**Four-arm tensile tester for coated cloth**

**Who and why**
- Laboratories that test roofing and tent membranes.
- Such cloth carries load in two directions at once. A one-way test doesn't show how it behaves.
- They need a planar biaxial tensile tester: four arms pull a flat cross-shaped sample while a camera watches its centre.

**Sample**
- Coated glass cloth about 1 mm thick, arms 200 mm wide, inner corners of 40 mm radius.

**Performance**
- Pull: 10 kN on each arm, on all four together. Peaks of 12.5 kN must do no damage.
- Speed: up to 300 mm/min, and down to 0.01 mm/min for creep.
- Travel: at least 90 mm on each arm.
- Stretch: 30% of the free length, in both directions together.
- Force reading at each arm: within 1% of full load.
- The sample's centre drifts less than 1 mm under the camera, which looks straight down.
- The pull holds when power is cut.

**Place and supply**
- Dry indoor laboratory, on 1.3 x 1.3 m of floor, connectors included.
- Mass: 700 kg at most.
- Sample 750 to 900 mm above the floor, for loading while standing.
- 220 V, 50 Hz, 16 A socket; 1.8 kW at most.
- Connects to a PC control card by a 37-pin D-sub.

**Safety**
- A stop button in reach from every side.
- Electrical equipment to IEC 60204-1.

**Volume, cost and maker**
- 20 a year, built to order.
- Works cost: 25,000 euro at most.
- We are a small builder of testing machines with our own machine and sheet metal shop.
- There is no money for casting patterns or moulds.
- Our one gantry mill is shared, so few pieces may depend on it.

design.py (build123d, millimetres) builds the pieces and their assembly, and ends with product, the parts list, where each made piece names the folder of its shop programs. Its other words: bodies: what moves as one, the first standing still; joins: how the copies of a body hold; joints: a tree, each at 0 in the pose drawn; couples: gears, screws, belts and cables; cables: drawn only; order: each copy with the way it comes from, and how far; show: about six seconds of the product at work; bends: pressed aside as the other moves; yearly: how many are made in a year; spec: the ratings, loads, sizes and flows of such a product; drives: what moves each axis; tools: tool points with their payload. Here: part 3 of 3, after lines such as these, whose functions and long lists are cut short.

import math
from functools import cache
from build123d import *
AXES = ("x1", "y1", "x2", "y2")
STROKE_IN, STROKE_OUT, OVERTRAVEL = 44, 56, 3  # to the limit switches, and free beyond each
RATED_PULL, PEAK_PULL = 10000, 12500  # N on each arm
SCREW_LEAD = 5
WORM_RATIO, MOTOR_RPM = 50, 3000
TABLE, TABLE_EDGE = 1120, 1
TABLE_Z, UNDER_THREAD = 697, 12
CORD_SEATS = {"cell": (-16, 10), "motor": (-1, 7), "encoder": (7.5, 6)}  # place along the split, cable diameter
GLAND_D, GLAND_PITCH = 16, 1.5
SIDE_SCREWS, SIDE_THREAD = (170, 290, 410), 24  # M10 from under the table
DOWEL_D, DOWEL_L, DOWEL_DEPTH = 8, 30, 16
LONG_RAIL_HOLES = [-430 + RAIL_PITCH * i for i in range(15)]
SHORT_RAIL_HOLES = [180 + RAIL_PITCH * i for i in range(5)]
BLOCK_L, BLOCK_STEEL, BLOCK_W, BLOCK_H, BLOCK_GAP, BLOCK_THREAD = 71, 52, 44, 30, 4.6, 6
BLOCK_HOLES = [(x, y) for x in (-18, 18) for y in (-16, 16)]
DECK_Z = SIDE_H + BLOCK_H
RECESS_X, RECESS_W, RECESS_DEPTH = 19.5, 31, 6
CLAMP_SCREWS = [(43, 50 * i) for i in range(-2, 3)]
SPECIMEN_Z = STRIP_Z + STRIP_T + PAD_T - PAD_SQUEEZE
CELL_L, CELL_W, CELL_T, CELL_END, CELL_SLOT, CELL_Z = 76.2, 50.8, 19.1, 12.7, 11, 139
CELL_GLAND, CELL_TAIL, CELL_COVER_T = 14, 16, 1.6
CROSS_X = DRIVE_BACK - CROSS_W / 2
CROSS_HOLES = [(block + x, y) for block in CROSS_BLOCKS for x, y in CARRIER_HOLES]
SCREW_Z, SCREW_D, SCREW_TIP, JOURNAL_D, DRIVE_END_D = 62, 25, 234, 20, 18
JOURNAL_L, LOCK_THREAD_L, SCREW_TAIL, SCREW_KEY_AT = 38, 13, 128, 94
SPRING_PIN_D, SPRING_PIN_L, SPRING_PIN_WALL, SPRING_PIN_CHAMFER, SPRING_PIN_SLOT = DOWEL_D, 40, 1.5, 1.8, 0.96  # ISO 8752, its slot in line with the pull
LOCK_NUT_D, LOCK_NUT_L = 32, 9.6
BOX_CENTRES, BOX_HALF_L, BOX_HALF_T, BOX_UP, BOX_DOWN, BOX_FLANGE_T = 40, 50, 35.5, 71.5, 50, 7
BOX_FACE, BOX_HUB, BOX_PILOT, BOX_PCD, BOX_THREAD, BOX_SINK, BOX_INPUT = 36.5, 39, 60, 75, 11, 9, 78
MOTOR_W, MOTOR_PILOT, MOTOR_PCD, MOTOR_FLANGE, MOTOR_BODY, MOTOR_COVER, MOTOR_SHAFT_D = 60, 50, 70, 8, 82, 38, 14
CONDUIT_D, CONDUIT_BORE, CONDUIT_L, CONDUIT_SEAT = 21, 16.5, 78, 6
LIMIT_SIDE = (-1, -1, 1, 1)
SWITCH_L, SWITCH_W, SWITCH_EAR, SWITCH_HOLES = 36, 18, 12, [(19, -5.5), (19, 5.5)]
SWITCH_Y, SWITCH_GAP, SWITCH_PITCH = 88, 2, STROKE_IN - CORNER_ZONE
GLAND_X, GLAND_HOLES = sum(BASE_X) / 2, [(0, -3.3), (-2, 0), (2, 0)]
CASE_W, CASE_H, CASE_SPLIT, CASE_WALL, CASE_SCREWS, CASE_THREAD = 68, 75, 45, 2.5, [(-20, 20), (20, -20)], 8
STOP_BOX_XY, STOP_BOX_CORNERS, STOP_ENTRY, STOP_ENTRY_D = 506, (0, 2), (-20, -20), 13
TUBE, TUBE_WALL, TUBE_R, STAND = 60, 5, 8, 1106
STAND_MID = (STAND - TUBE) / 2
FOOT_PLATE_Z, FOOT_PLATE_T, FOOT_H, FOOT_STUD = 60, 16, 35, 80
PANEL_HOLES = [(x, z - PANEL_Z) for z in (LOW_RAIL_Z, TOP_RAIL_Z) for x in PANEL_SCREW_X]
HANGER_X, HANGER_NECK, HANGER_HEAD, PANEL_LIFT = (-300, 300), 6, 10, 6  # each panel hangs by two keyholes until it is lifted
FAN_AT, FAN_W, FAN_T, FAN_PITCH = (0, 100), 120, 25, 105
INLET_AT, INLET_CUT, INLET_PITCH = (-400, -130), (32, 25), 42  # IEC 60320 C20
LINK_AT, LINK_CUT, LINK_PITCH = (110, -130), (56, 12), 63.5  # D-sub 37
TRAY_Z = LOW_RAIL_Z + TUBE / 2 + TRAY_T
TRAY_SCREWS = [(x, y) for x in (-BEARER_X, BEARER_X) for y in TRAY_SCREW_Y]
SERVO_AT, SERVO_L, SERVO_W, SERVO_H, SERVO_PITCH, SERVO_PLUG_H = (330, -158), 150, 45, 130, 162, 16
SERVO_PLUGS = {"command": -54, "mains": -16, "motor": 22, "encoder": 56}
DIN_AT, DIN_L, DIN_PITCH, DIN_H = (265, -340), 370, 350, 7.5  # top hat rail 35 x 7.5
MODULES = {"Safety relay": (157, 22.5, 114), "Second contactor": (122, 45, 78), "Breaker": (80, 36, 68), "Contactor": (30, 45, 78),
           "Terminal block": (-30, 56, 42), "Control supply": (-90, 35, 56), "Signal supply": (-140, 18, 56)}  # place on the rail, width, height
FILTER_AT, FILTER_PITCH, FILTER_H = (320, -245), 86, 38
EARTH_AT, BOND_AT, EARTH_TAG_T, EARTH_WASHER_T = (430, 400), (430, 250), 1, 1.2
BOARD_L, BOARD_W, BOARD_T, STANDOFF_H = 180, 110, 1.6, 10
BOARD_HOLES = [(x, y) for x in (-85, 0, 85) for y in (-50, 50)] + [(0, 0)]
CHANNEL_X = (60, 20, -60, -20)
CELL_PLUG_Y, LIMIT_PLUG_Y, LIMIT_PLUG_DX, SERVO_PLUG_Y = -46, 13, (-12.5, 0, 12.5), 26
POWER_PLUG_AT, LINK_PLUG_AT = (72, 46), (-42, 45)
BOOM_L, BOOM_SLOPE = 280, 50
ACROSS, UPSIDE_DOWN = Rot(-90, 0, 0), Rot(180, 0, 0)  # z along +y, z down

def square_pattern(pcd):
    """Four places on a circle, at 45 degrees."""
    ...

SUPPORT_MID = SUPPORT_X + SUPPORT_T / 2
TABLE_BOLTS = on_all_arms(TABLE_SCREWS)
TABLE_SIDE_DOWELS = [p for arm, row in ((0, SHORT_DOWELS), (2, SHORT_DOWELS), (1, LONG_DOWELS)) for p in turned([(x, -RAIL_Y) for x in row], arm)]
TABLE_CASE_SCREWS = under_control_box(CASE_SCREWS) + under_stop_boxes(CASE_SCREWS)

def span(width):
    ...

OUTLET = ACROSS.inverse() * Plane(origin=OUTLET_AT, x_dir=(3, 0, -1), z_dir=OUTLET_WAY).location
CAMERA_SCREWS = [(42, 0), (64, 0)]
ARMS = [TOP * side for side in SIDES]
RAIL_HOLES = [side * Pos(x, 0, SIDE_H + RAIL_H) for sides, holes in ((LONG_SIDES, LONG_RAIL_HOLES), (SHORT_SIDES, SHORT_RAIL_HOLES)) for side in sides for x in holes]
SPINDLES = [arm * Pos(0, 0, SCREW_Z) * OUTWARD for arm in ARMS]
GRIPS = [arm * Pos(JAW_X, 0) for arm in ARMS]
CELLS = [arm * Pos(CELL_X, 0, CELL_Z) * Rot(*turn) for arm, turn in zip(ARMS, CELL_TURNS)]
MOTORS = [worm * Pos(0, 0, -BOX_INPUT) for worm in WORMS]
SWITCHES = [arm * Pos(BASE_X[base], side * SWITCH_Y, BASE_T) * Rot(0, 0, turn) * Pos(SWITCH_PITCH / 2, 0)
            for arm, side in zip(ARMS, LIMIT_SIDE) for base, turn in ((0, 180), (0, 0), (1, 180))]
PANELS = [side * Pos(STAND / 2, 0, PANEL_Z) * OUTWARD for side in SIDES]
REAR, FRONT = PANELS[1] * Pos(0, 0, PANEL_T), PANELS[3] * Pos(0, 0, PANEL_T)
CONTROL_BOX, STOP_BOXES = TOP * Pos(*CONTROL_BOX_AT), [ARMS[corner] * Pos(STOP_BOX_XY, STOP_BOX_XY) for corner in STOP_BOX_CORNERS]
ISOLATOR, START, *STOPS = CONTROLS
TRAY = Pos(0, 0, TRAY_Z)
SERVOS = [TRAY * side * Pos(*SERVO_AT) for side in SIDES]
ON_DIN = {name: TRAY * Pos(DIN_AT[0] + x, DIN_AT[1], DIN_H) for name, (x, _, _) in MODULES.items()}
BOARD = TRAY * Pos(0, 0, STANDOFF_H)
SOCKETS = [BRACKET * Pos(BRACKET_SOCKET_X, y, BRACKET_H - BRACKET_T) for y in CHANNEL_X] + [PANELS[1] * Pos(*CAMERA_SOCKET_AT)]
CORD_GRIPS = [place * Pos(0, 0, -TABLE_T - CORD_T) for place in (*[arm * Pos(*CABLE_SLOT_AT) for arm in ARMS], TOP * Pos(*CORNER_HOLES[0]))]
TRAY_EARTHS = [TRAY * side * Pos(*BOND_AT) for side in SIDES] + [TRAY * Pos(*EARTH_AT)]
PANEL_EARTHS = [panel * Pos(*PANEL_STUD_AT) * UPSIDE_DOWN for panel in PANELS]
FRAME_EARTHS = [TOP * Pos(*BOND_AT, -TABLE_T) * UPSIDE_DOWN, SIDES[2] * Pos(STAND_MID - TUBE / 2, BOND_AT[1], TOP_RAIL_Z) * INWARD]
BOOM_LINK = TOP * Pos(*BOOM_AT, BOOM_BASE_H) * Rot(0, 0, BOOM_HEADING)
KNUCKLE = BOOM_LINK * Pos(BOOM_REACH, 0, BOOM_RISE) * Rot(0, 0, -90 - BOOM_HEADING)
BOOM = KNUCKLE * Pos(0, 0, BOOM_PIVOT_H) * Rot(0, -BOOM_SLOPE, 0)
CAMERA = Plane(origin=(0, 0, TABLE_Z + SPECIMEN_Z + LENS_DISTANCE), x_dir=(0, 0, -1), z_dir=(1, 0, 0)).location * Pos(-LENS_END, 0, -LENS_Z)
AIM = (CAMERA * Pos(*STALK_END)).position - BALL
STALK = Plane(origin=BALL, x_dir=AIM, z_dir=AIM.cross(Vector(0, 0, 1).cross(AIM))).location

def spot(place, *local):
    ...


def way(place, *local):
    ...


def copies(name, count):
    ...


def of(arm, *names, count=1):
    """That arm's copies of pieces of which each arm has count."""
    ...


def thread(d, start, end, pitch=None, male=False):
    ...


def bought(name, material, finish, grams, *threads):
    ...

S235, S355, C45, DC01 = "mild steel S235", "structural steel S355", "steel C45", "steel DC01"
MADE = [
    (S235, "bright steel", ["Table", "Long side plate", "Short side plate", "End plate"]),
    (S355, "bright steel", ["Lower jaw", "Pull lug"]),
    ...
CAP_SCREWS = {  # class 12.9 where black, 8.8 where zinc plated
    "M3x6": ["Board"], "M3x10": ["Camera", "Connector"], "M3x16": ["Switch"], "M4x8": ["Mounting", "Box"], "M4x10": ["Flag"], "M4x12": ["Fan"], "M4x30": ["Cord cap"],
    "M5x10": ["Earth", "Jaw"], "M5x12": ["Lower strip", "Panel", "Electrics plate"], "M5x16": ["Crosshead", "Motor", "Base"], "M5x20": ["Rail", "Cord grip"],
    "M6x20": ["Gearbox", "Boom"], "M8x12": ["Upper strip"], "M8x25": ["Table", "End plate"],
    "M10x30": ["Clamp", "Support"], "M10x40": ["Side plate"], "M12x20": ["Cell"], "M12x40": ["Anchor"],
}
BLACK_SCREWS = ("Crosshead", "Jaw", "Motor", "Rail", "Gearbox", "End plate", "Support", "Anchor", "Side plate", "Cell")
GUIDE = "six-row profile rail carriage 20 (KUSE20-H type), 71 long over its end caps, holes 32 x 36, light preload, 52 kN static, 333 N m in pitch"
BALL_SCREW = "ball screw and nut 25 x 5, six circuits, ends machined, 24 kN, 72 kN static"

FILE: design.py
BEARING, THRUST = "deep groove ball bearing 6904-2Z, 20 x 37 x 9", "thrust ball bearing 51104, 20 x 35 x 10"
CELL = "S-beam load cell 10 kN, 350 ohm bridge, 2 mV/V"  # to order in this body, whose stock ratings end at 7.5 kN
GEARBOX = "worm gearbox NMRV040, 50:1, double-ended worm, 40 N m"
MOTOR = "AC servo motor 60 frame, 220 V 400 W, 1.27 N m, 3000 rpm, 17 bit encoder"
SWITCH = "inductive proximity switch, block type, 5 mm, NPN NC, 10 to 30 V"
BOOM_UNIT = "gas spring camera arm with friction joints, ball head and stalk"
CONTROL_CASE, STOP_CASE = "push button enclosure 200 x 68 x 75, three 22 mm holes", "push button enclosure 68 x 68 x 75, one 22 mm hole"
STOP_UNIT, START_UNIT, ISOLATOR_UNIT = "emergency stop button 22 mm, 40 mm head, twist release", "push button 22 mm, flush", "rotary actuator 22 mm for a main switch"

PIECES = {
    **{name: {"folder": name.lower().replace(" ", "_"), "material": material, "finish": finish} for material, finish, names in MADE for name in names},
    "Specimen": {**bought("cruciform sample of coated glass cloth, 1 thick", "fabric", "#a8977f plastic", 170), "prop": True},
    **{f"{use} screw": {"bought": f"ISO4762 {size}", "finish": "blackened steel" if use in BLACK_SCREWS else "zinc steel"} for size, uses in CAP_SCREWS.items() for use in uses},
    "Connector nut": {"bought": "ISO10511 M3"},
    "Earth stud": {"bought": "STUD M5x12"},
    "Earth nut": {"bought": "ISO4032 M5"},
    "Foot nut": {"bought": "ISO4035 M16"},
    "Side plate dowel": {"bought": f"ISO2338 {DOWEL_D}x{DOWEL_L}"},
    "Support dowel": bought(f"slotted spring pin ISO 8752 {SPRING_PIN_D} x {SPRING_PIN_L}, heavy duty, 42.76 kN", "spring steel", "blackened steel", 8.9),
    "Nut screw": bought("low head cap screw DIN 7984 M6 x 20, class 10.9", "steel", "blackened steel", 5.5, thread(6, (0, 0, 0), (0, 0, -20), male=True)),
    "Hanger stud": bought("keyhole shoulder screw M5, shoulder 6 x 3, head 10", "steel", "zinc steel", 4, thread(5, (0, 0, 0), (0, 0, -10), male=True)),
    "Panel pull": bought("snap-in pocket pull, cut-out 90 x 32", "ABS V0", "black plastic", 16),
    "Blanking plug": {**bought("ribbed push-in blanking plug for a 40 bore", "LDPE", "black plastic", 4), "flexible": True},
    "Levelling foot": bought("rigid machine mount with M16 stud, 80 across, 800 kg", "zinc steel", "zinc steel", 219, thread(16, (0, 0, FOOT_H), (0, 0, FOOT_H + FOOT_STUD), male=True)),
    "Long rail": bought("profile rail 20 for six-row carriages, 919 long", "bearing steel", "ground steel", 2100),
    "Short rail": bought("profile rail 20 for six-row carriages, 326.5 long", "bearing steel", "ground steel", 745),
    "Rail cap": bought("bolt hole cap C5 for profile rail", "PA6", "#1e8a55 plastic", 0.2),
    "Guide block": bought(GUIDE, "bearing steel", "blackened steel", 290, *[thread(5, (*p, BLOCK_H), (*p, BLOCK_H - BLOCK_THREAD)) for p in BLOCK_HOLES]),
    "Block end caps": bought(GUIDE, "acetal (POM)", "#1e8a55 plastic", 20),
    "Ball screw": bought(BALL_SCREW, "bearing steel", "bright steel", 930, thread(JOURNAL_D, (0, 0, JOURNAL_L - LOCK_THREAD_L), (0, 0, JOURNAL_L), 1, True)),
    "Ball nut": bought(BALL_SCREW, "bearing steel", "grey steel", 435),
    "Bearing outer ring": bought(BEARING, "bearing steel", "ground steel", 25),
    "Bearing inner ring": bought(BEARING, "bearing steel", "ground steel", 12),
    **{name: bought(THRUST, "bearing steel 100Cr6", "ground steel", grams) for name, grams in (("Thrust housing washer", 14.4), ("Thrust balls", 9.8), ("Thrust shaft washer", 14.8))},
    "Lock nut": bought("slotted bearing lock nut GUK M20x1, nylon insert", "steel", "blackened steel", 35, thread(JOURNAL_D, (0, 0, 0), (0, 0, LOCK_NUT_L), 1)),
    "Screw key": bought("round-ended drive key 6 x 6 x 32", C45, "bright steel", 9),
    "Motor key": bought("round-ended drive key 5 x 5 x 20", C45, "bright steel", 4),
    "Load cell": bought(CELL, "alloy steel", "nickel", 370, *[thread(12, (end * CELL_L / 2, 0, 0), (end * (CELL_L / 2 - CELL_END), 0, 0)) for end in (-1, 1)]),
    "Cell cover": bought(CELL, "stainless steel", "nickel", 8),
    "Cell tail": bought(CELL, "PA6", "black plastic", 1.3),
    "Strain gauge": bought(CELL, "constantan foil", "brass", 0.1),
    "Gearbox housing": bought(GEARBOX, "aluminium", "#1446c8 paint", 1000, *[thread(6, (-BOX_FACE, *p), (BOX_THREAD - BOX_FACE, *p)) for p in square_pattern(BOX_PCD)],
                              *[thread(5, (x, -BOX_INPUT, BOX_CENTRES + z), (x, 11 - BOX_INPUT, BOX_CENTRES + z)) for x, z in square_pattern(MOTOR_PCD)]),
    "Gearbox flange screw": bought(GEARBOX, "steel", "zinc steel", 3),
    "Worm wheel": bought(GEARBOX, "phosphor bronze", "bronze", 630),
    "Worm": bought(GEARBOX, "hardened steel", "ground steel", 290),
    "Hub bearing": bought(GEARBOX, "bearing steel", "ground steel", 115),
    "Worm front bearing": bought(GEARBOX, "bearing steel", "ground steel", 80),
    "Worm rear bearing": bought(GEARBOX, "bearing steel", "ground steel", 65),
    **{name: bought(GEARBOX, "rubber NBR", "black rubber", 8) for name in ("Hub seal", "Worm front seal", "Worm rear seal")},
    "Worm cap": bought("push-on shaft cap 14 x 27", "PVC", "#e6c81e plastic", 3),
    "Motor housing": bought(MOTOR, "aluminium", "black paint", 340),
    "Motor stator": bought(MOTOR, "electrical steel", "copper", 470),
    "Motor rotor": bought(MOTOR, "steel", "ground steel", 290),
    "Motor front bearing": bought(MOTOR, "bearing steel", "ground steel", 45),
    "Motor rear bearing": bought(MOTOR, "bearing steel", "ground steel", 19),
    "Motor encoder": bought(MOTOR, "FR4", "green plastic", 12),
    "Motor cover": bought(MOTOR, "PBT-GF30", "black plastic", 90),
    "Motor tie screw": bought(MOTOR, "steel", "zinc steel", 0.8),
    "Motor conduit": bought("corrugated conduit 21, cut to length", "PA6", "black plastic", 6),
    "Limit switch": bought(SWITCH, "ABS", "black plastic", 25),
    "Corner limit switch": bought(f"{SWITCH}, offset frequency", "ABS", "black plastic", 25),  # so that it and the inner limit beside it don't disturb each other
    "Lead gland": bought("nylon gland M16x1.5 with a slit insert for three 3 mm leads", "PA6", "black plastic", 8, thread(GLAND_D, (0, 0, 0), (0, 0, 8), GLAND_PITCH, True)),
    "Servo drive": bought("AC servo drive 220 V 400 W, 2.8 A, 8.4 A peak, with its plugs", "aluminium", "dark grey plastic", 950),
    "Mains filter": bought("mains filter 250 V 16 A, insulated terminals", "steel", "zinc steel", 260),
    "DIN rail": bought("top hat rail 35 x 7.5, 370 long", "steel", "zinc steel", 127),
    "Breaker": bought("circuit breaker 2 pole C16, 230 V, with DIN rail clip", "PA6 V0", "white plastic", 220),
    "Contactor": bought("contactor 18 A, coil 24 V DC with diode, 1 NC mirror contact, with DIN rail clip and label K1", "PA6 V0", "grey plastic", 370),
    "Second contactor": bought("contactor 18 A, coil 24 V DC with diode, 1 NC mirror contact, with DIN rail clip and label K2", "PA6 V0", "grey plastic", 370),
    "Safety relay": bought("safety relay 24 V DC, two channels, monitored start, 2 NO contacts, with DIN rail clip", "PA6 V0", "yellow plastic", 180),
    "Terminal block": bought("distribution terminal block L N PE, 32 A, with DIN rail clip", "PA6 V0", "grey plastic", 110),
    "Control supply": bought("power supply 24 V 36 W, 1.5 A, with DIN rail clip", "PC V0", "dark grey plastic", 120),
    "Signal supply": bought("power supply 12 V 15 W, 1.25 A, with DIN rail clip", "PC V0", "dark grey plastic", 80),
    "Earth tag": bought("double earth tag M5", "brass", "brass", 3),
    "Earth washer": bought("spring lock washer M5, DIN 127 B, 5.1 x 9.2 x 1.2", "spring steel", "zinc steel", 0.4),
    "Control box": bought(CONTROL_CASE, "PC V0", "grey plastic", 125),
    "Control box lid": bought(CONTROL_CASE, "PC V0", "grey plastic", 90),
    "Stop box": bought(STOP_CASE, "PC V0", "grey plastic", 58),
    "Stop box lid": bought(STOP_CASE, "PC V0", "yellow plastic", 42),
    "Isolator body": bought(ISOLATOR_UNIT, "PA6", "yellow plastic", 14, thread(22, (0, 0, -13), (0, 0, -0.5), 1.5, True)),
    "Isolator knob": bought(ISOLATOR_UNIT, "PA6", "red plastic", 12),
    "Isolator contacts": bought("main switch 2 pole 250 V 20 A, clip-on", "PA6 V0", "black plastic", 90),
    "Start button body": bought(START_UNIT, "PA6", "black plastic", 14, thread(22, (0, 0, -13), (0, 0, -0.5), 1.5, True)),
    "Start head": bought(START_UNIT, "PA6", "green plastic", 2),
    "Stop button body": bought(STOP_UNIT, "PA6", "yellow plastic", 14, thread(22, (0, 0, -13), (0, 0, -0.5), 1.5, True)),
    "Stop head": bought(STOP_UNIT, "PA6", "red plastic", 14),
    "Contact block": bought("switch contact block 1 NO + 2 NC, 6 A, clip-on", "PA6 V0", "grey plastic", 28),
    "Button nut": bought("fixing ring nut M22x1.5", "PA6", "grey plastic", 2, thread(22, (0, 0, 0), (0, 0, 6), 1.5)),
    "Mains inlet": bought("IEC inlet C20, 250 V 16 A", "PA6 V0", "black plastic", 20),
    "Link socket": bought("D-sub 37 panel socket", "steel", "nickel", 18),
    "Fan": bought("fan 120 x 25, 24 V 3 W, M4 inserts", "PBT-GF30", "black plastic", 160, *[thread(4, (x, y, 0), (x, y, -FAN_T)) for x in span(FAN_PITCH) for y in span(FAN_PITCH)]),
    "Signal socket": bought("GX16 panel socket, 8 pins, 125 V, 5 A", "zinc", "nickel", 12, thread(16, (0, 0, 0), (0, 0, 11.5), 1, True)),
    "Socket nut": bought("hex lock nut M16x1, 19 across flats, 2.5 high", "brass", "nickel", 2, thread(16, (0, 0, 0), (0, 0, 2.5), 1)),
    "Signal plug": bought("GX16 cable plug, 8 contacts, 125 V, 5 A", "zinc", "nickel", 24, thread(16, (0, 0, 5), (0, 0, 11.5), 1)),
    "Standoff": bought("hexagon standoff M3 x 10, male-female", "brass", "brass", 2, thread(3, (0, 0, 0), (0, 0, -6), male=True), thread(3, (0, 0, STANDOFF_H), (0, 0, 3))),
    **{name: bought(BOOM_UNIT, "aluminium", "black paint", grams) for name, grams in (("Boom base", 260), ("Boom link", 520), ("Boom knuckle", 200), ("Boom", 1100), ("Boom head", 50))},
    "Camera": bought("machine vision camera 29 x 29 with a 25 mm lens, 12 V 3 W", "aluminium", "black paint", 150, *[thread(3, (*p, 2), (*p, 9)) for p in CAMERA_SCREWS]),
}


def arm_bodies(k):
    carriage = (of(k, "Crosshead", "Drive plate", "Ball nut", "Limit flag", "Load cell", "Cell tail", "Lower jaw", "Pull lug", "Lower strip", "Upper strip", "Clamp bar")
                + of(k, "Flag screw", "Cell cover", "Cell screw", "Lower strip screw", "Upper strip screw", "Jaw pad", count=2)
                + of(k, "Guide block", "Block end caps", count=6) + of(k, "Strain gauge", count=4) + of(k, "Clamp screw", count=5) + of(k, "Nut screw", count=6)
                + of(k, "Crosshead screw", count=len(CROSS_HOLES)) + of(k, "Jaw screw", count=8))
    return {
        f"{AXES[k]} carriage": carriage,
        f"{AXES[k]} spindle": of(k, "Ball screw", "Bearing inner ring", "Thrust shaft washer", "Bearing sleeve", "Lock nut", "Screw key", "Worm wheel"),
        f"{AXES[k]} rotor": of(k, "Motor rotor", "Motor key", "Worm", "Worm cap"),
    }


def arm_joints(k):
    """The corner switches stop all inward travel while an X grip and a Y grip are both in the corner zone."""
    axis, out = AXES[k], way(ARMS[k], 1, 0, 0)
    return [
        {"name": axis, "type": "slide", "on": "frame", "moves": f"{axis} carriage", "at": spot(ARMS[k], CROSS_X, 0, DECK_Z), "axis": out,
         "range": [-STROKE_IN - OVERTRAVEL, STROKE_OUT + OVERTRAVEL]},
        {"name": f"{axis} screw", "type": "hinge", "on": "frame", "moves": f"{axis} spindle", "at": spot(SPINDLES[k], 0, 0, SUPPORT_MID), "axis": out},
        {"name": f"{axis} motor", "type": "hinge", "on": "frame", "moves": f"{axis} rotor", "at": MOTORS[k].position, "axis": way(MOTORS[k], 0, 0, 1)},
    ]


BOOM_BODIES = {"boom link": ["Boom link-1"], "boom knuckle": ["Boom knuckle-1"], "boom": ["Boom-1"], "boom head": ["Boom head-1", "Camera-1", *copies("Camera screw", 2)]}
BOOM_JOINTS = [  # set by hand to aim the camera
    {"name": name, "type": kind, "on": on, "moves": moves, "at": place.position, "axis": way(place, *axis), "range": limits, "holds_by": [holder, BOOM_BODIES[moves][0]]}
    for name, kind, on, holder, moves, place, axis, limits in (
        ("boom swivel", "hinge", "frame", "Boom base-1", "boom link", BOOM_LINK, (0, 0, 1), [-25, 25]),
        ("boom elbow", "hinge", "boom link", "Boom link-1", "boom knuckle", KNUCKLE, (0, 0, 1), [-60, 60]),
        ("boom lift", "hinge", "boom knuckle", "Boom knuckle-1", "boom", BOOM, (0, -1, 0), [-15, 10]),
        ("boom ball", "ball", "boom", "Boom-1", "boom head", STALK, (1, 0, 0), {move: [-15, 15] for move in ("tilt", "lean", "turn")}))
]


def arm_couples(k):
    return [
        {"follows": f"{AXES[k]} screw", "drive": AXES[k], "ratio": -360 / SCREW_LEAD, "between": of(k, "Ball screw", "Ball nut"), "unit": True},
        {"follows": f"{AXES[k]} motor", "drive": f"{AXES[k]} screw", "ratio": WORM_RATIO, "between": of(k, "Worm", "Worm wheel"), "unit": True},
    ]

def joins():
    pairs = []
    for k in range(4):
        leg, next_k = f"Leg-{k + 1}", (k + 1) % 4
        # Fillet welds with a throat of 4: MAG on the stand; TIG on jaw and crosshead, there above and below the bar, and 2 under the cell.
        # On the jaw, fillets run down the lug's sides, and a flush groove weld with a throat of 4 fills the bevel before it.
        # Jaw and crosshead are then stress relieved, and their seats are cut.
        pairs += [[leg, other, "weld"] for other in of(k, "Top rail", "Low rail", "Foot plate") + of(next_k, "Top rail", "Low rail")]
        pairs += [[*of(k, "Top rail"), *of(next_k, "Top rail"), "weld"], [*of(k, "Drive plate", "Crosshead"), "weld"], [*of(k, "Pull lug", "Lower jaw"), "weld"]]
        pairs += [[pad, strip, "glue"] for pad, strip in zip(of(k, "Jaw pad", count=2), of(k, "Lower strip", "Upper strip"))]
        pairs += [[part, *of(k, "Load cell"), "glue"] for part in of(k, "Strain gauge", count=4) + of(k, "Cell cover", count=2) + of(k, "Cell tail")]  # as bonded and sealed by its maker
        pairs += [[*of(k, "Bearing outer ring", "Screw support"), "press"], [*of(k, "Worm cap", "Worm"), "press"], [*of(k, "Motor conduit", "Motor cover"), "snap"]]
    pairs += [[bearer, rail, "weld"] for bearer in copies("Bearer", 2) for rail in ("Low rail-2", "Low rail-4")]
    pairs += [[part, "Table-1", "press"] for part in copies("Side plate dowel", len(TABLE_SIDE_DOWELS)) + copies("Support dowel", 8) + ["Blanking plug-1"]]
    panels = ["Side panel-1", "Rear panel-1", "Side panel-2", "Front panel-1"]
    pairs += [[pull, panel, "snap"] for k, panel in enumerate(panels) for pull in of(k, "Panel pull", count=2)]
    sheets = ["Electrics plate-1"] * len(TRAY_EARTHS) + panels
    pairs += [[stud, sheet, "press"] for stud, sheet in zip(copies("Earth stud", len(sheets)), sheets)]
    rails = [rail for rail in copies("Long rail", 2) for _ in LONG_RAIL_HOLES] + [rail for rail in copies("Short rail", 4) for _ in SHORT_RAIL_HOLES]
    pairs += [[cap, rail, "press"] for cap, rail in zip(copies("Rail cap", len(rails)), rails)]
    pairs += [[f"{name}-1", "DIN rail-1", "clamp"] for name in MODULES]
    pairs += [[block, body, "clamp"] for block, body in zip(copies("Contact block", 4), ["Start button body-1", *copies("Stop button body", 3)])]
    return pairs + [["Isolator contacts-1", "Isolator body-1", "clamp"]]


UP, DOWN = Vector(0, 0, 1), Vector(0, 0, -1)


def put(names, source=UP, travel=40):
    return {"put": names, "from": source, "travel": travel}


def aside(name, first, *steps):
    return {"group": name, "steps": [{"put": first}, *steps]}


def earth_steps(numbers, source, *fasteners):
    return [put([f"{name}-{n}" for n in numbers], source, 15) for name in ("Earth tag", "Earth washer")] + [put(list(fasteners), source, 15)]


def stud_steps(numbers, source):
    return [put([f"Earth stud-{n}" for n in numbers], -source, 15), *earth_steps(numbers, source, *[f"Earth nut-{n}" for n in numbers])]


def side_plate_screws(dowelled):
    """The screws stand in two rows an arm. Y2 shares Y1's plates, so its dowelled row is the second."""
    return [screw for row in range(8) if (row in (0, 2, 4, 7)) == dowelled for screw in of(row, "Side plate screw", count=len(SIDE_SCREWS))]


def frame_order():
    steps = [{"put": ["Top rail-1"]}, put(["Top rail-2", "Top rail-4"], UP, 70), put(["Top rail-3"], UP, 70), put(copies("Leg", 4), DOWN),
             *[put([rail], DOWN, 90) for rail in copies("Low rail", 4)], put(copies("Bearer", 2), DOWN, 90), put(copies("Foot plate", 4), DOWN)]
    for k in range(4):
        steps += [aside(f"foot {k + 1}", of(k, "Levelling foot"), put(of(k, "Foot nut"), UP, 70)), put([f"@foot {k + 1}"], DOWN, 70)]
    return steps + [
        put(["Table-1"]), put(copies("Table screw", len(TABLE_BOLTS))), put(copies("Side plate dowel", len(TABLE_SIDE_DOWELS))), put(["Blanking plug-1"]), put(copies("Lead gland", 4), DOWN),
        *earth_steps([10], DOWN, "Earth screw-1"), *earth_steps([11], way(FRAME_EARTHS[1], 0, 0, 1), "Earth screw-2"),
        put(copies("Long side plate", 2)), put(copies("Short side plate", 4), UP, 90), put(side_plate_screws(dowelled=True), DOWN, 120),
        put(copies("Long rail", 2)), put(copies("Short rail", 4)), put(copies("Rail screw", len(RAIL_HOLES))), put(copies("Rail cap", len(RAIL_HOLES))),
        put(copies("Switch base", 8), UP, 110), put(copies("Base screw", 16)), put(copies("Limit switch", 8) + copies("Corner limit switch", 4), UP, 110), put(copies("Switch screw", 24)),
    ]


def guide_order():
    """Each crosshead is run along its rails to draw the second side plate parallel; only then is that plate screwed fast."""
    steps = []
    for k, axis in enumerate(AXES):
        out = way(ARMS[k], 1, 0, 0)
        steps += [*[put(of(6 * k + i, "Guide block", "Block end caps"), out, 300) for i in range(6)],
                  aside(f"{axis} crosshead", of(k, "Crosshead"), put(of(k, "Drive plate"), out), put(of(k, "Limit flag"), DOWN), put(of(k, "Flag screw", count=2), DOWN)),
                  put([f"@{axis} crosshead"], UP, 140), put(of(k, "Crosshead screw", count=len(CROSS_HOLES)))]
    return steps + [put(side_plate_screws(dowelled=False), DOWN, 120)]


def arm_order(k):
    """The pinned support alone places the screw: the nut's screws are tightened with the carriage run up to it, and the end plate's with the gearbox on the shaft."""
    axis, out, left = AXES[k], way(ARMS[k], 1, 0, 0), way(ARMS[k], 0, 1, 0)
    gearbox = (of(k, "Gearbox housing", "Worm wheel", "Worm", "Worm front bearing", "Worm rear bearing", "Worm front seal", "Worm rear seal")
               + of(k, "Hub bearing", "Hub seal", count=2) + of(k, "Gearbox flange screw", count=4))
    motor = of(k, "Motor housing", "Motor stator", "Motor rotor", "Motor front bearing", "Motor rear bearing", "Motor encoder", "Motor cover") + of(k, "Motor tie screw", count=8)
    inner_screw, outer_screw = of(k, "Cell screw", count=2)
    return [
        aside(f"{axis} jaw", of(k, "Lower jaw"), put(of(k, "Pull lug"), out)), put([f"@{axis} jaw"]),
        put(of(k, "Ball screw", "Ball nut"), out, 240), put(of(k, "Nut screw", count=6), out),
        aside(f"{axis} support", of(k, "Screw support"), put(of(k, "Bearing spacer"), -out), put(of(k, "Bearing outer ring", "Bearing inner ring"), -out)),
        put([f"@{axis} support"], out, 140), put(of(k, "Support dowel", count=2), DOWN, 50), put(of(k, "Support screw", count=2)), put(of(k, "Anchor screw", count=2), DOWN, 50),
        put(of(k, "Thrust housing washer", "Thrust balls", "Thrust shaft washer"), out, 130), put(of(k, "Bearing sleeve"), out, 120), put(of(k, "Lock nut"), out, 120),
        put(of(k, "Screw key")),
        aside(f"{axis} gearbox", gearbox, put(of(k, "End plate"), -out), put(of(k, "Gearbox screw", count=4), -out), put(of(k, "Worm cap"), left)),
        put([f"@{axis} gearbox"], out, 110), put(of(k, "End plate screw", count=4), out),
        aside(f"{axis} servo", motor, put(of(k, "Motor key"))),
        put([f"@{axis} servo"], -left), put(of(k, "Motor screw", count=4), -left, 140),
        put(of(k, "Motor conduit"), way(MOTORS[k] * OUTLET, 0, 0, 1), 200),
        put(of(k, "Load cell", "Cell tail") + of(k, "Cell cover", count=2) + of(k, "Strain gauge", count=4)), put([inner_screw], -out), put([outer_screw], out),
        put(of(k, "Jaw screw", count=8)),  # last, so that the cell squares the jaw and is not bent
    ]


def cord_grip_order():
    """Each is closed on its cables, then screwed up against the table."""
    steps = []
    for i, grip in enumerate(CORD_GRIPS):
        side = way(grip, 0, -1, 0)
        steps += [aside(f"cord grip {i + 1}", of(i, "Cord grip"), put(of(i, "Cord grip cap"), side), put(of(i, "Cord cap screw", count=2), side)),
                  {"put": [f"@cord grip {i + 1}"], "path": [DOWN * 2 * TUBE, way(grip, 1, 0, 0) * STAND]}, put(of(i, "Cord grip screw", count=2), DOWN, TABLE_Z)]
    return steps


def controls_order():
    def stop(n):
        return put([f"Stop button body-{n}", f"Stop head-{n}"])

    steps = [put(["Control box-1", *copies("Stop box", 2)]), put(copies("Box screw", len(TABLE_CASE_SCREWS)), UP, 60),
             aside("controls", ["Control box lid-1"], put(["Isolator body-1", "Isolator knob-1"]), put(["Start button body-1", "Start head-1"]), stop(1),
                   put(copies("Button nut", 3), DOWN), put(["Isolator contacts-1", *copies("Contact block", 2)], DOWN)), put(["@controls"])]
    for n in (1, 2):
        steps += [aside(f"stop {n}", [f"Stop box lid-{n}"], stop(n + 1), put([f"Button nut-{n + 3}"], DOWN), put([f"Contact block-{n + 2}"], DOWN)), put([f"@stop {n}"])]
    return steps


def electrics_order():
    front, rear, right = way(FRONT, 0, 0, 1), way(REAR, 0, 0, 1), Vector(1, 0, 0)
    sides = {"right": right, "rear": rear, "left": -right, "front": front}
    pulls = [put(of(k, "Panel pull", count=2), out) for k, out in enumerate(sides.values())]
    return [
        aside("electrics", ["Electrics plate-1"], *stud_steps(range(1, 6), UP),
              put(copies("Servo drive", 4) + ["Mains filter-1", "DIN rail-1", "Socket bracket-1"]), put(copies("Mounting screw", 14)),
              *[put([f"{name}-1"], right, DIN_L) for name in reversed(MODULES)],  # each hooks over the rail from above and latches
              put(copies("Signal socket", 4), DOWN, 20), put(copies("Socket nut", 4)),
              put(copies("Standoff", len(BOARD_HOLES))), put(["Signal board-1"]), put(copies("Board screw", len(BOARD_HOLES)))),
        {"put": ["@electrics"], "path": [UP * 15, front * (STAND + 20)]}, put(copies("Electrics plate screw", len(TRAY_SCREWS))), put(copies("Signal plug", 4)),
        aside("right", ["Side panel-1"], *stud_steps([6], -right), pulls[0]), aside("left", ["Side panel-2"], *stud_steps([8], right), pulls[2]),
        aside("front", ["Front panel-1"], *stud_steps([9], rear), pulls[3]),
        aside("rear", ["Rear panel-1"], *stud_steps([7], front), pulls[1], put(["Mains inlet-1", "Link socket-1"], rear), put(["Fan-1", "Signal socket-5"], front),
              put(copies("Connector screw", 4) + copies("Fan screw", 4) + ["Socket nut-5"], rear), put(copies("Connector nut", 4), front)),
        *[step for k, (panel, out) in enumerate(sides.items())
          for step in (put(of(k, "Hanger stud", count=2), out), {"put": [f"@{panel}"], "path": [UP * PANEL_LIFT, out * 80]}, put(of(k, "Panel screw", count=len(PANEL_HOLES)), out))],
        put(["Boom base-1", "Boom link-1", "Boom knuckle-1", "Boom-1", "Boom head-1"]), put(copies("Boom screw", 2)),
        put(["Camera-1"], way(CAMERA, 0, 0, 1), 20), put(copies("Camera screw", 2), way(CAMERA, 0, 0, -1)), put(["Signal plug-5"], rear),
    ]


def specimen_order():
    pads = copies("Jaw pad", 8)
    steps = [put(copies("Lower strip", 4)), put(copies("Lower strip screw", 8)), put(pads[::2]), put(["Specimen-1"], UP, 30)]
    for k, axis in enumerate(AXES):
        steps += [aside(f"{axis} bar", of(k, "Clamp bar"), put(of(k, "Upper strip"), DOWN), put(of(k, "Upper strip screw", count=2)), put([pads[2 * k + 1]], DOWN)),
                  put([f"@{axis} bar"], UP, 30)]
    return steps + [put(copies("Clamp screw", 4 * len(CLAMP_SCREWS)), UP, 45)]


def laid(d, *corners):
    """A fixed cable's points and directions, with each corner rounded to 4.5 diameters."""
    ways = [(b - a).normalized() for a, b in zip(corners, corners[1:])]
    through = [["frame", corners[0], ways[0]]]
    for corner, before, after in zip(corners[1:], ways, ways[1:]):
        cut = 4.5 * d * math.tan(math.radians(before.get_angle(after)) / 2)
        through += [["frame", corner - before * cut, before], ["frame", corner + after * cut, after]]
    return through + [["frame", corners[-1], ways[-1]]]


def cable(d, *corners, finish="black rubber"):
    return {"d": d, "finish": finish, "through": laid(d, *corners)}


def level(point, z):
    return Vector(point.X, point.Y, z)


def hop(d, start, end, height, finish="black rubber"):
    """Up from one terminal, across at that height over the electrics plate, and down to the other."""
    return cable(d, start, level(start, TRAY_Z + height), level(end, TRAY_Z + height), end, finish=finish)


def terminal(name, x, row):
    return spot(ON_DIN[name], x, 32 * row, MODULES[name][2] - 16)


CELL_LOOPS = [
    [((317, -141, 146), (0.4, -1, 0))],
    [((305, -160, 132), (0.2, -1, -0.25))],
    [((337, 134, 148), (0.8, 0.6, 0.1)), ((410, 100, 158), (0.25, -1, 0))],
    [((320, -143, 146), (0.4, -1, 0))],
]
CELL_DROP_Z = (2, 2, 80, 2)


def seat(grip, name, z):
    """A point plumb with a cord grip's seat, at that height over the table."""
    return level(spot(CORD_GRIPS[grip], CORD_SEATS[name][0], 0, 0), TABLE_Z + z)


def arm_cables(k):
    arm, carriage, channel = ARMS[k], f"{AXES[k]} carriage", CHANNEL_X[k]
    servo = {name: spot(SERVOS[k], x, 0, SERVO_H + SERVO_PLUG_H) for name, x in SERVO_PLUGS.items()}
    drop, plug, z = seat(k, "cell", CELL_DROP_Z[k]), spot(SOCKETS[k], 0, 0, 40), 520 + 15 * k
    loop = [[carriage, spot(CELLS[k], 0, -CELL_W / 2 - CELL_GLAND - CELL_TAIL, 0), way(CELLS[k], 0, -1, 0)]] + [[carriage, spot(arm, *p), way(arm, *w)] for p, w in CELL_LOOPS[k]]
    cups, pads = spot(SOCKETS[k], 0, 0, -7.5), spot(BOARD, channel, CELL_PLUG_Y, BOARD_T)
    leads = [
        {"d": 10, "finish": "black plastic", "through": loop + laid(10, drop, level(drop, z), level(plug, z), plug)},
        hop(4, cups, pads, 38, "grey plastic"),
        hop(6, spot(BOARD, channel, SERVO_PLUG_Y, BOARD_T), servo["command"], 180 + 8 * k, "grey plastic"),
        hop(7, terminal("Terminal block", 18 - 12 * k, 1), servo["mains"], 225 + 9 * k),
    ]
    for x, name in ((-3.7, "motor"), (3.7, "encoder")):
        start = spot(MOTORS[k] * OUTLET, x, 0, CONDUIT_SEAT)
        leads.append(cable(CORD_SEATS[name][1], start, seat(k, name, -16), seat(k, name, -140), level(servo[name], TRAY_Z + 220), servo[name]))
    for i, (switch, (x, y), dx) in enumerate(zip(SWITCHES[3 * k:], GLAND_HOLES, LIMIT_PLUG_DX)):
        start = spot(switch, SWITCH_L - SWITCH_W / 2, 0, 9)
        bend = level(spot(arm, GLAND_X + x, LIMIT_SIDE[k] * (SWITCH_Y + y), 0), start.Z)
        turn, beside = start + way(switch, 1, 0, 0) * 16, way(arm, 0, -LIMIT_SIDE[k], 0) * 32
        round_base = [turn, turn + beside, bend + beside * (1 + y / 32)] if i == 0 else []
        pads, z = spot(BOARD, channel + dx, LIMIT_PLUG_Y, BOARD_T), 436 + 12 * k + 4 * i
        leads.append(cable(3, start, *round_base, bend, level(bend, z), level(pads, z), pads, finish="grey plastic"))
    return leads


def panel_lead(d, place, local, end, finish="black rubber"):
    """From the back of a panel part, down to a terminal on the electrics plate."""
    start = spot(place, *local)
    bend = start + way(place, 0, 0, -1) * 5 * d
    return cable(d, start, bend, level(end, (start.Z + end.Z) / 2), end, finish=finish)


def fan_lead(dx, finish):
    fan, supply = spot(PANELS[1], FAN_AT[0] - 40 - dx, FAN_AT[1] - 55, -FAN_T), terminal("Control supply", dx - 9, -1)
    lying, raised = TRAY_Z + 5, TRAY_Z + 130
    return cable(2, fan, fan - (0, 50, 0), level(fan, lying) - (0, 50, 0), Vector(110 + dx, 150, lying), Vector(110 + dx, -220, lying), Vector(110 + dx, -220, raised),
                 level(supply, raised), supply, finish=finish)


def earth_cables():
    def end(earth, side):
        return spot(earth, 13 * side, 0, EARTH_TAG_T)

    main, green = TRAY_EARTHS[-1], "green plastic"
    return [
        panel_lead(3, REAR, (INLET_AT[0], INLET_AT[1] - 9, -22), end(main, -1), green),
        hop(3, end(TRAY_EARTHS[3], -1), terminal("Terminal block", -18, -1), 80, green),
        *[panel_lead(3, panel * UPSIDE_DOWN, (13, 0, -EARTH_TAG_T), end(tray, 1), green) for panel, tray in zip(PANEL_EARTHS, TRAY_EARTHS)],
        cable(3, end(FRAME_EARTHS[0], -1), end(TRAY_EARTHS[0], -1), finish=green),
        panel_lead(3, FRAME_EARTHS[1] * UPSIDE_DOWN, (13, 0, -EARTH_TAG_T), end(TRAY_EARTHS[2], -1), green),
    ]


def contact(control, side, depth=47):
    return spot(control, 5 * side, 0, -depth)


def stop_cables():
    """Two-core leads take both channels from the safety relay through the three stop buttons and back.
    The start circuit runs through the start button and a mirror contact on each contactor, so that a welded one prevents a start."""
    def from_box(box, side):
        return [contact(box * Pos(0, 0, CASE_H), side), spot(box, STOP_ENTRY[0] + 1.5 * side, STOP_ENTRY[1] - 1.5 * side, 8)]

    def link(start, end, z, *corners):
        return cable(4, *start, level(start[-1], z), *[Vector(*p, z) for p in corners], level(end[-1], z), *end[::-1], finish="red plastic")

    (right, left), lane = STOP_BOXES, STAND_MID - 8
    return [
        link([terminal("Safety relay", 7, 1)], from_box(right, -1), TRAY_Z + 290),
        link(from_box(right, 1), [contact(STOPS[0], 1)], 590, (lane, 420), (lane, -420)),
        link([contact(STOPS[0], -1)], from_box(left, -1), 590, (420, -lane), (-420, -lane)),
        link(from_box(left, 1), [terminal("Safety relay", 0, -1)], 580, (-420, -lane), (375, -lane)),
        link([terminal("Safety relay", 7, -1)], [contact(START, 1)], TRAY_Z + 200),
        link([terminal("Contactor", -2, -1)], [contact(START, -1)], TRAY_Z + 210),
        hop(4, terminal("Contactor", -6, 1), terminal("Second contactor", 10, -1), 125, "red plastic"),  # start circuit, and the second coil's return
        hop(4, terminal("Second contactor", 14, 1), terminal("Safety relay", -7, -1), 140, "red plastic"),  # start circuit, and the second coil
        hop(4, terminal("Safety relay", -7, 1), terminal("Contactor", -18, -1), 132, "red plastic"),  # the first coil
        hop(4, terminal("Control supply", 9, -1), terminal("Safety relay", 0, 1), 150, "red plastic"),  # both poles of the relay's supply
    ]


def camera_cable():
    socket, hole = spot(SOCKETS[4], 0, 0, -7.5), seat(4, "encoder", 0)
    on_boom = [["boom head", spot(CAMERA, 32, 0, 22), UP], ["boom head", spot(STALK, AIM.length - 30, 0, 40), way(STALK, -1, 0, -0.4)],
               ["boom head", spot(STALK, AIM.length - 130, 0, 10), -AIM.normalized()], ["boom head", spot(STALK, 90, 0, 10), -AIM.normalized()],
               ["boom", spot(BOOM, BOOM_L - 15, 0, 36), way(BOOM, -1, -0.6, 0)], ["boom", spot(BOOM, 170, -35, 10), way(BOOM, -1, 0, -0.2)],
               ["boom", spot(BOOM, 50, -36, 0), way(BOOM, -1, -0.2, 0)]]
    return {"d": 6, "finish": "black rubber", "through": on_boom + laid(6, hole, level(hole, socket.Z), socket - (0, 50, 0), socket)}


def supply_cables():
    inlet, isolator, lying = spot(REAR, *INLET_AT, -22), contact(ISOLATOR, 1, 60), TRAY_Z + 5
    return [
        cable(9, inlet, inlet - (0, 60, 0), Vector(465, 330, lying), Vector(465, -420, lying), level(isolator, lying), isolator),
        hop(7, terminal("Breaker", 0, -1), contact(ISOLATOR, -1, 60), 160),
        hop(7, terminal("Breaker", 0, 1), spot(TRAY, FILTER_AT[0] + 25, FILTER_AT[1] + 12, FILTER_H), 110),
        hop(7, spot(TRAY, FILTER_AT[0] - 15, FILTER_AT[1] + 12, FILTER_H), terminal("Second contactor", -10, 1), 125),
        hop(7, terminal("Second contactor", -10, -1), terminal("Contactor", 10, 1), 115),
        hop(7, terminal("Contactor", 14, -1), terminal("Terminal block", 0, -1), 115),
        hop(5, spot(TRAY, FILTER_AT[0] - 28, FILTER_AT[1] - 10, FILTER_H), terminal("Control supply", 0, 1), 95),
        hop(5, spot(TRAY, FILTER_AT[0] - 28, FILTER_AT[1] + 10, FILTER_H), terminal("Signal supply", 0, 1), 85),
        hop(3, terminal("Contactor", -12, 1), terminal("Control supply", 0, -1), 140, "black plastic"),
        fan_lead(-2.5, "red plastic"), fan_lead(2.5, "black plastic"),
        hop(4, terminal("Signal supply", 0, -1), spot(BOARD, *POWER_PLUG_AT, BOARD_T), 105, "red plastic"),
        panel_lead(8, REAR, (*LINK_AT, -10), spot(BOARD, *LINK_PLUG_AT, BOARD_T), "grey plastic"),
    ]


def all_axes(x, y):
    return {"x1": x, "x2": x, "y1": y, "y2": y}


product = {
    "name": "Four-arm planar biaxial tensile tester",
    "yearly": 20,
    "pieces": PIECES,
    "bodies": {"frame": ["Table-1"], **{name: parts for k in range(4) for name, parts in arm_bodies(k).items()}, **BOOM_BODIES},
    "joins": joins(),
    "joints": [joint for k in range(4) for joint in arm_joints(k)] + BOOM_JOINTS,
    "couples": [couple for k in range(4) for couple in arm_couples(k)],
    # the push trip also spares the 6904. Behind them stands a torque limit of 0.7 N m in each drive.
    # The cell lies above the screw, so a pull pitches the crosshead on its four blocks and its nut. They are sized for the peak pull.
    "drives": [{"joint": axis, "by": of(k, "Motor stator", "Motor rotor"), "rated": RATED_PULL, "peak": PEAK_PULL, "speed": MOTOR_RPM / WORM_RATIO * SCREW_LEAD / 60, "brake": False}
               for k, axis in enumerate(AXES)],
    "bends": [["Specimen-1", part] for k in range(4) for part in of(k, "Clamp bar", "Pull lug", "Load cell") + of(2 * k, "Cell screw") + of(k, "Clamp screw", count=len(CLAMP_SCREWS))],
    "tools": [{"on": f"Lower jaw-{k + 1}", "at": spot(GRIPS[k], RECESS_X, 0, SPECIMEN_Z), "payload_kg": 1} for k in range(4)],
    # 220 V, 10 A: inlet, isolator, C16 breaker, filter, two contactors in series, terminal block, then a 3 x 1.5 cable to each drive.
    # Earth: from the inlet to a stud of its own on the electrics plate; from further studs to each panel, the table, the stand, and the terminal block for drives and motors.
    # Motors, 2.8 A and 8.4 A peak: a 4 x 0.75 cable from each drive. Encoders, 5 V: a shielded cable from the same drive. Both lie in the motor's conduit.
    # 24 V, 1.5 A, from the control supply: the fan, and the safety relay, which reads two NC contacts on each stop button and feeds each contactor's coil through a contact of its own; a black lead returns the coils.
    # 12 V, 1.25 A, from the signal supply: the signal board, its twelve limit switches and the drives' inputs, by a command cable to each.
    # The board blocks a drive outward at its outer limit or pull trip, and inward at its inner limit, its push trip or the corner interlock. An unplugged cell sets the pull trip.
    # 5 V, 0.12 A, from the board's regulator: four 24 bit converters on one clock, the trip amplifiers and the cells' bridges, each through its conduit and GX16 plug.
    # The PC's control card plugs into the link socket. The camera has its supply and data from the PC through the GX16 socket beside it.
    "cables": [lead for k in range(4) for lead in arm_cables(k)] + supply_cables() + stop_cables() + earth_cables() + [camera_cable()],
    "order": frame_order() + guide_order() + [step for k in range(4) for step in arm_order(k)] + cord_grip_order() + controls_order() + electrics_order() + specimen_order(),
    "show": [{"move": all_axes(x, y), "seconds": seconds} for x, y, seconds in ((-20, 0, 0.6), (34, 0, 1.2), (0, -20, 0.8), (0, 34, 1.2), (0, 0, 0.7), (34, 34, 1.2), (0, 0, 0.7))],
    "spec": {
        "grams": 600000,
        "size": [TABLE, None, None],
        "volts": 220,
        "watts": 1800,
        "loads": [{"on": f"Lower jaw-{k + 1}", "newtons": RATED_PULL, "way": way(ARMS[k], -1, 0, 0), "at": spot(GRIPS[k], RECESS_X, 0, SPECIMEN_Z)} for k in range(4)],
    },
}
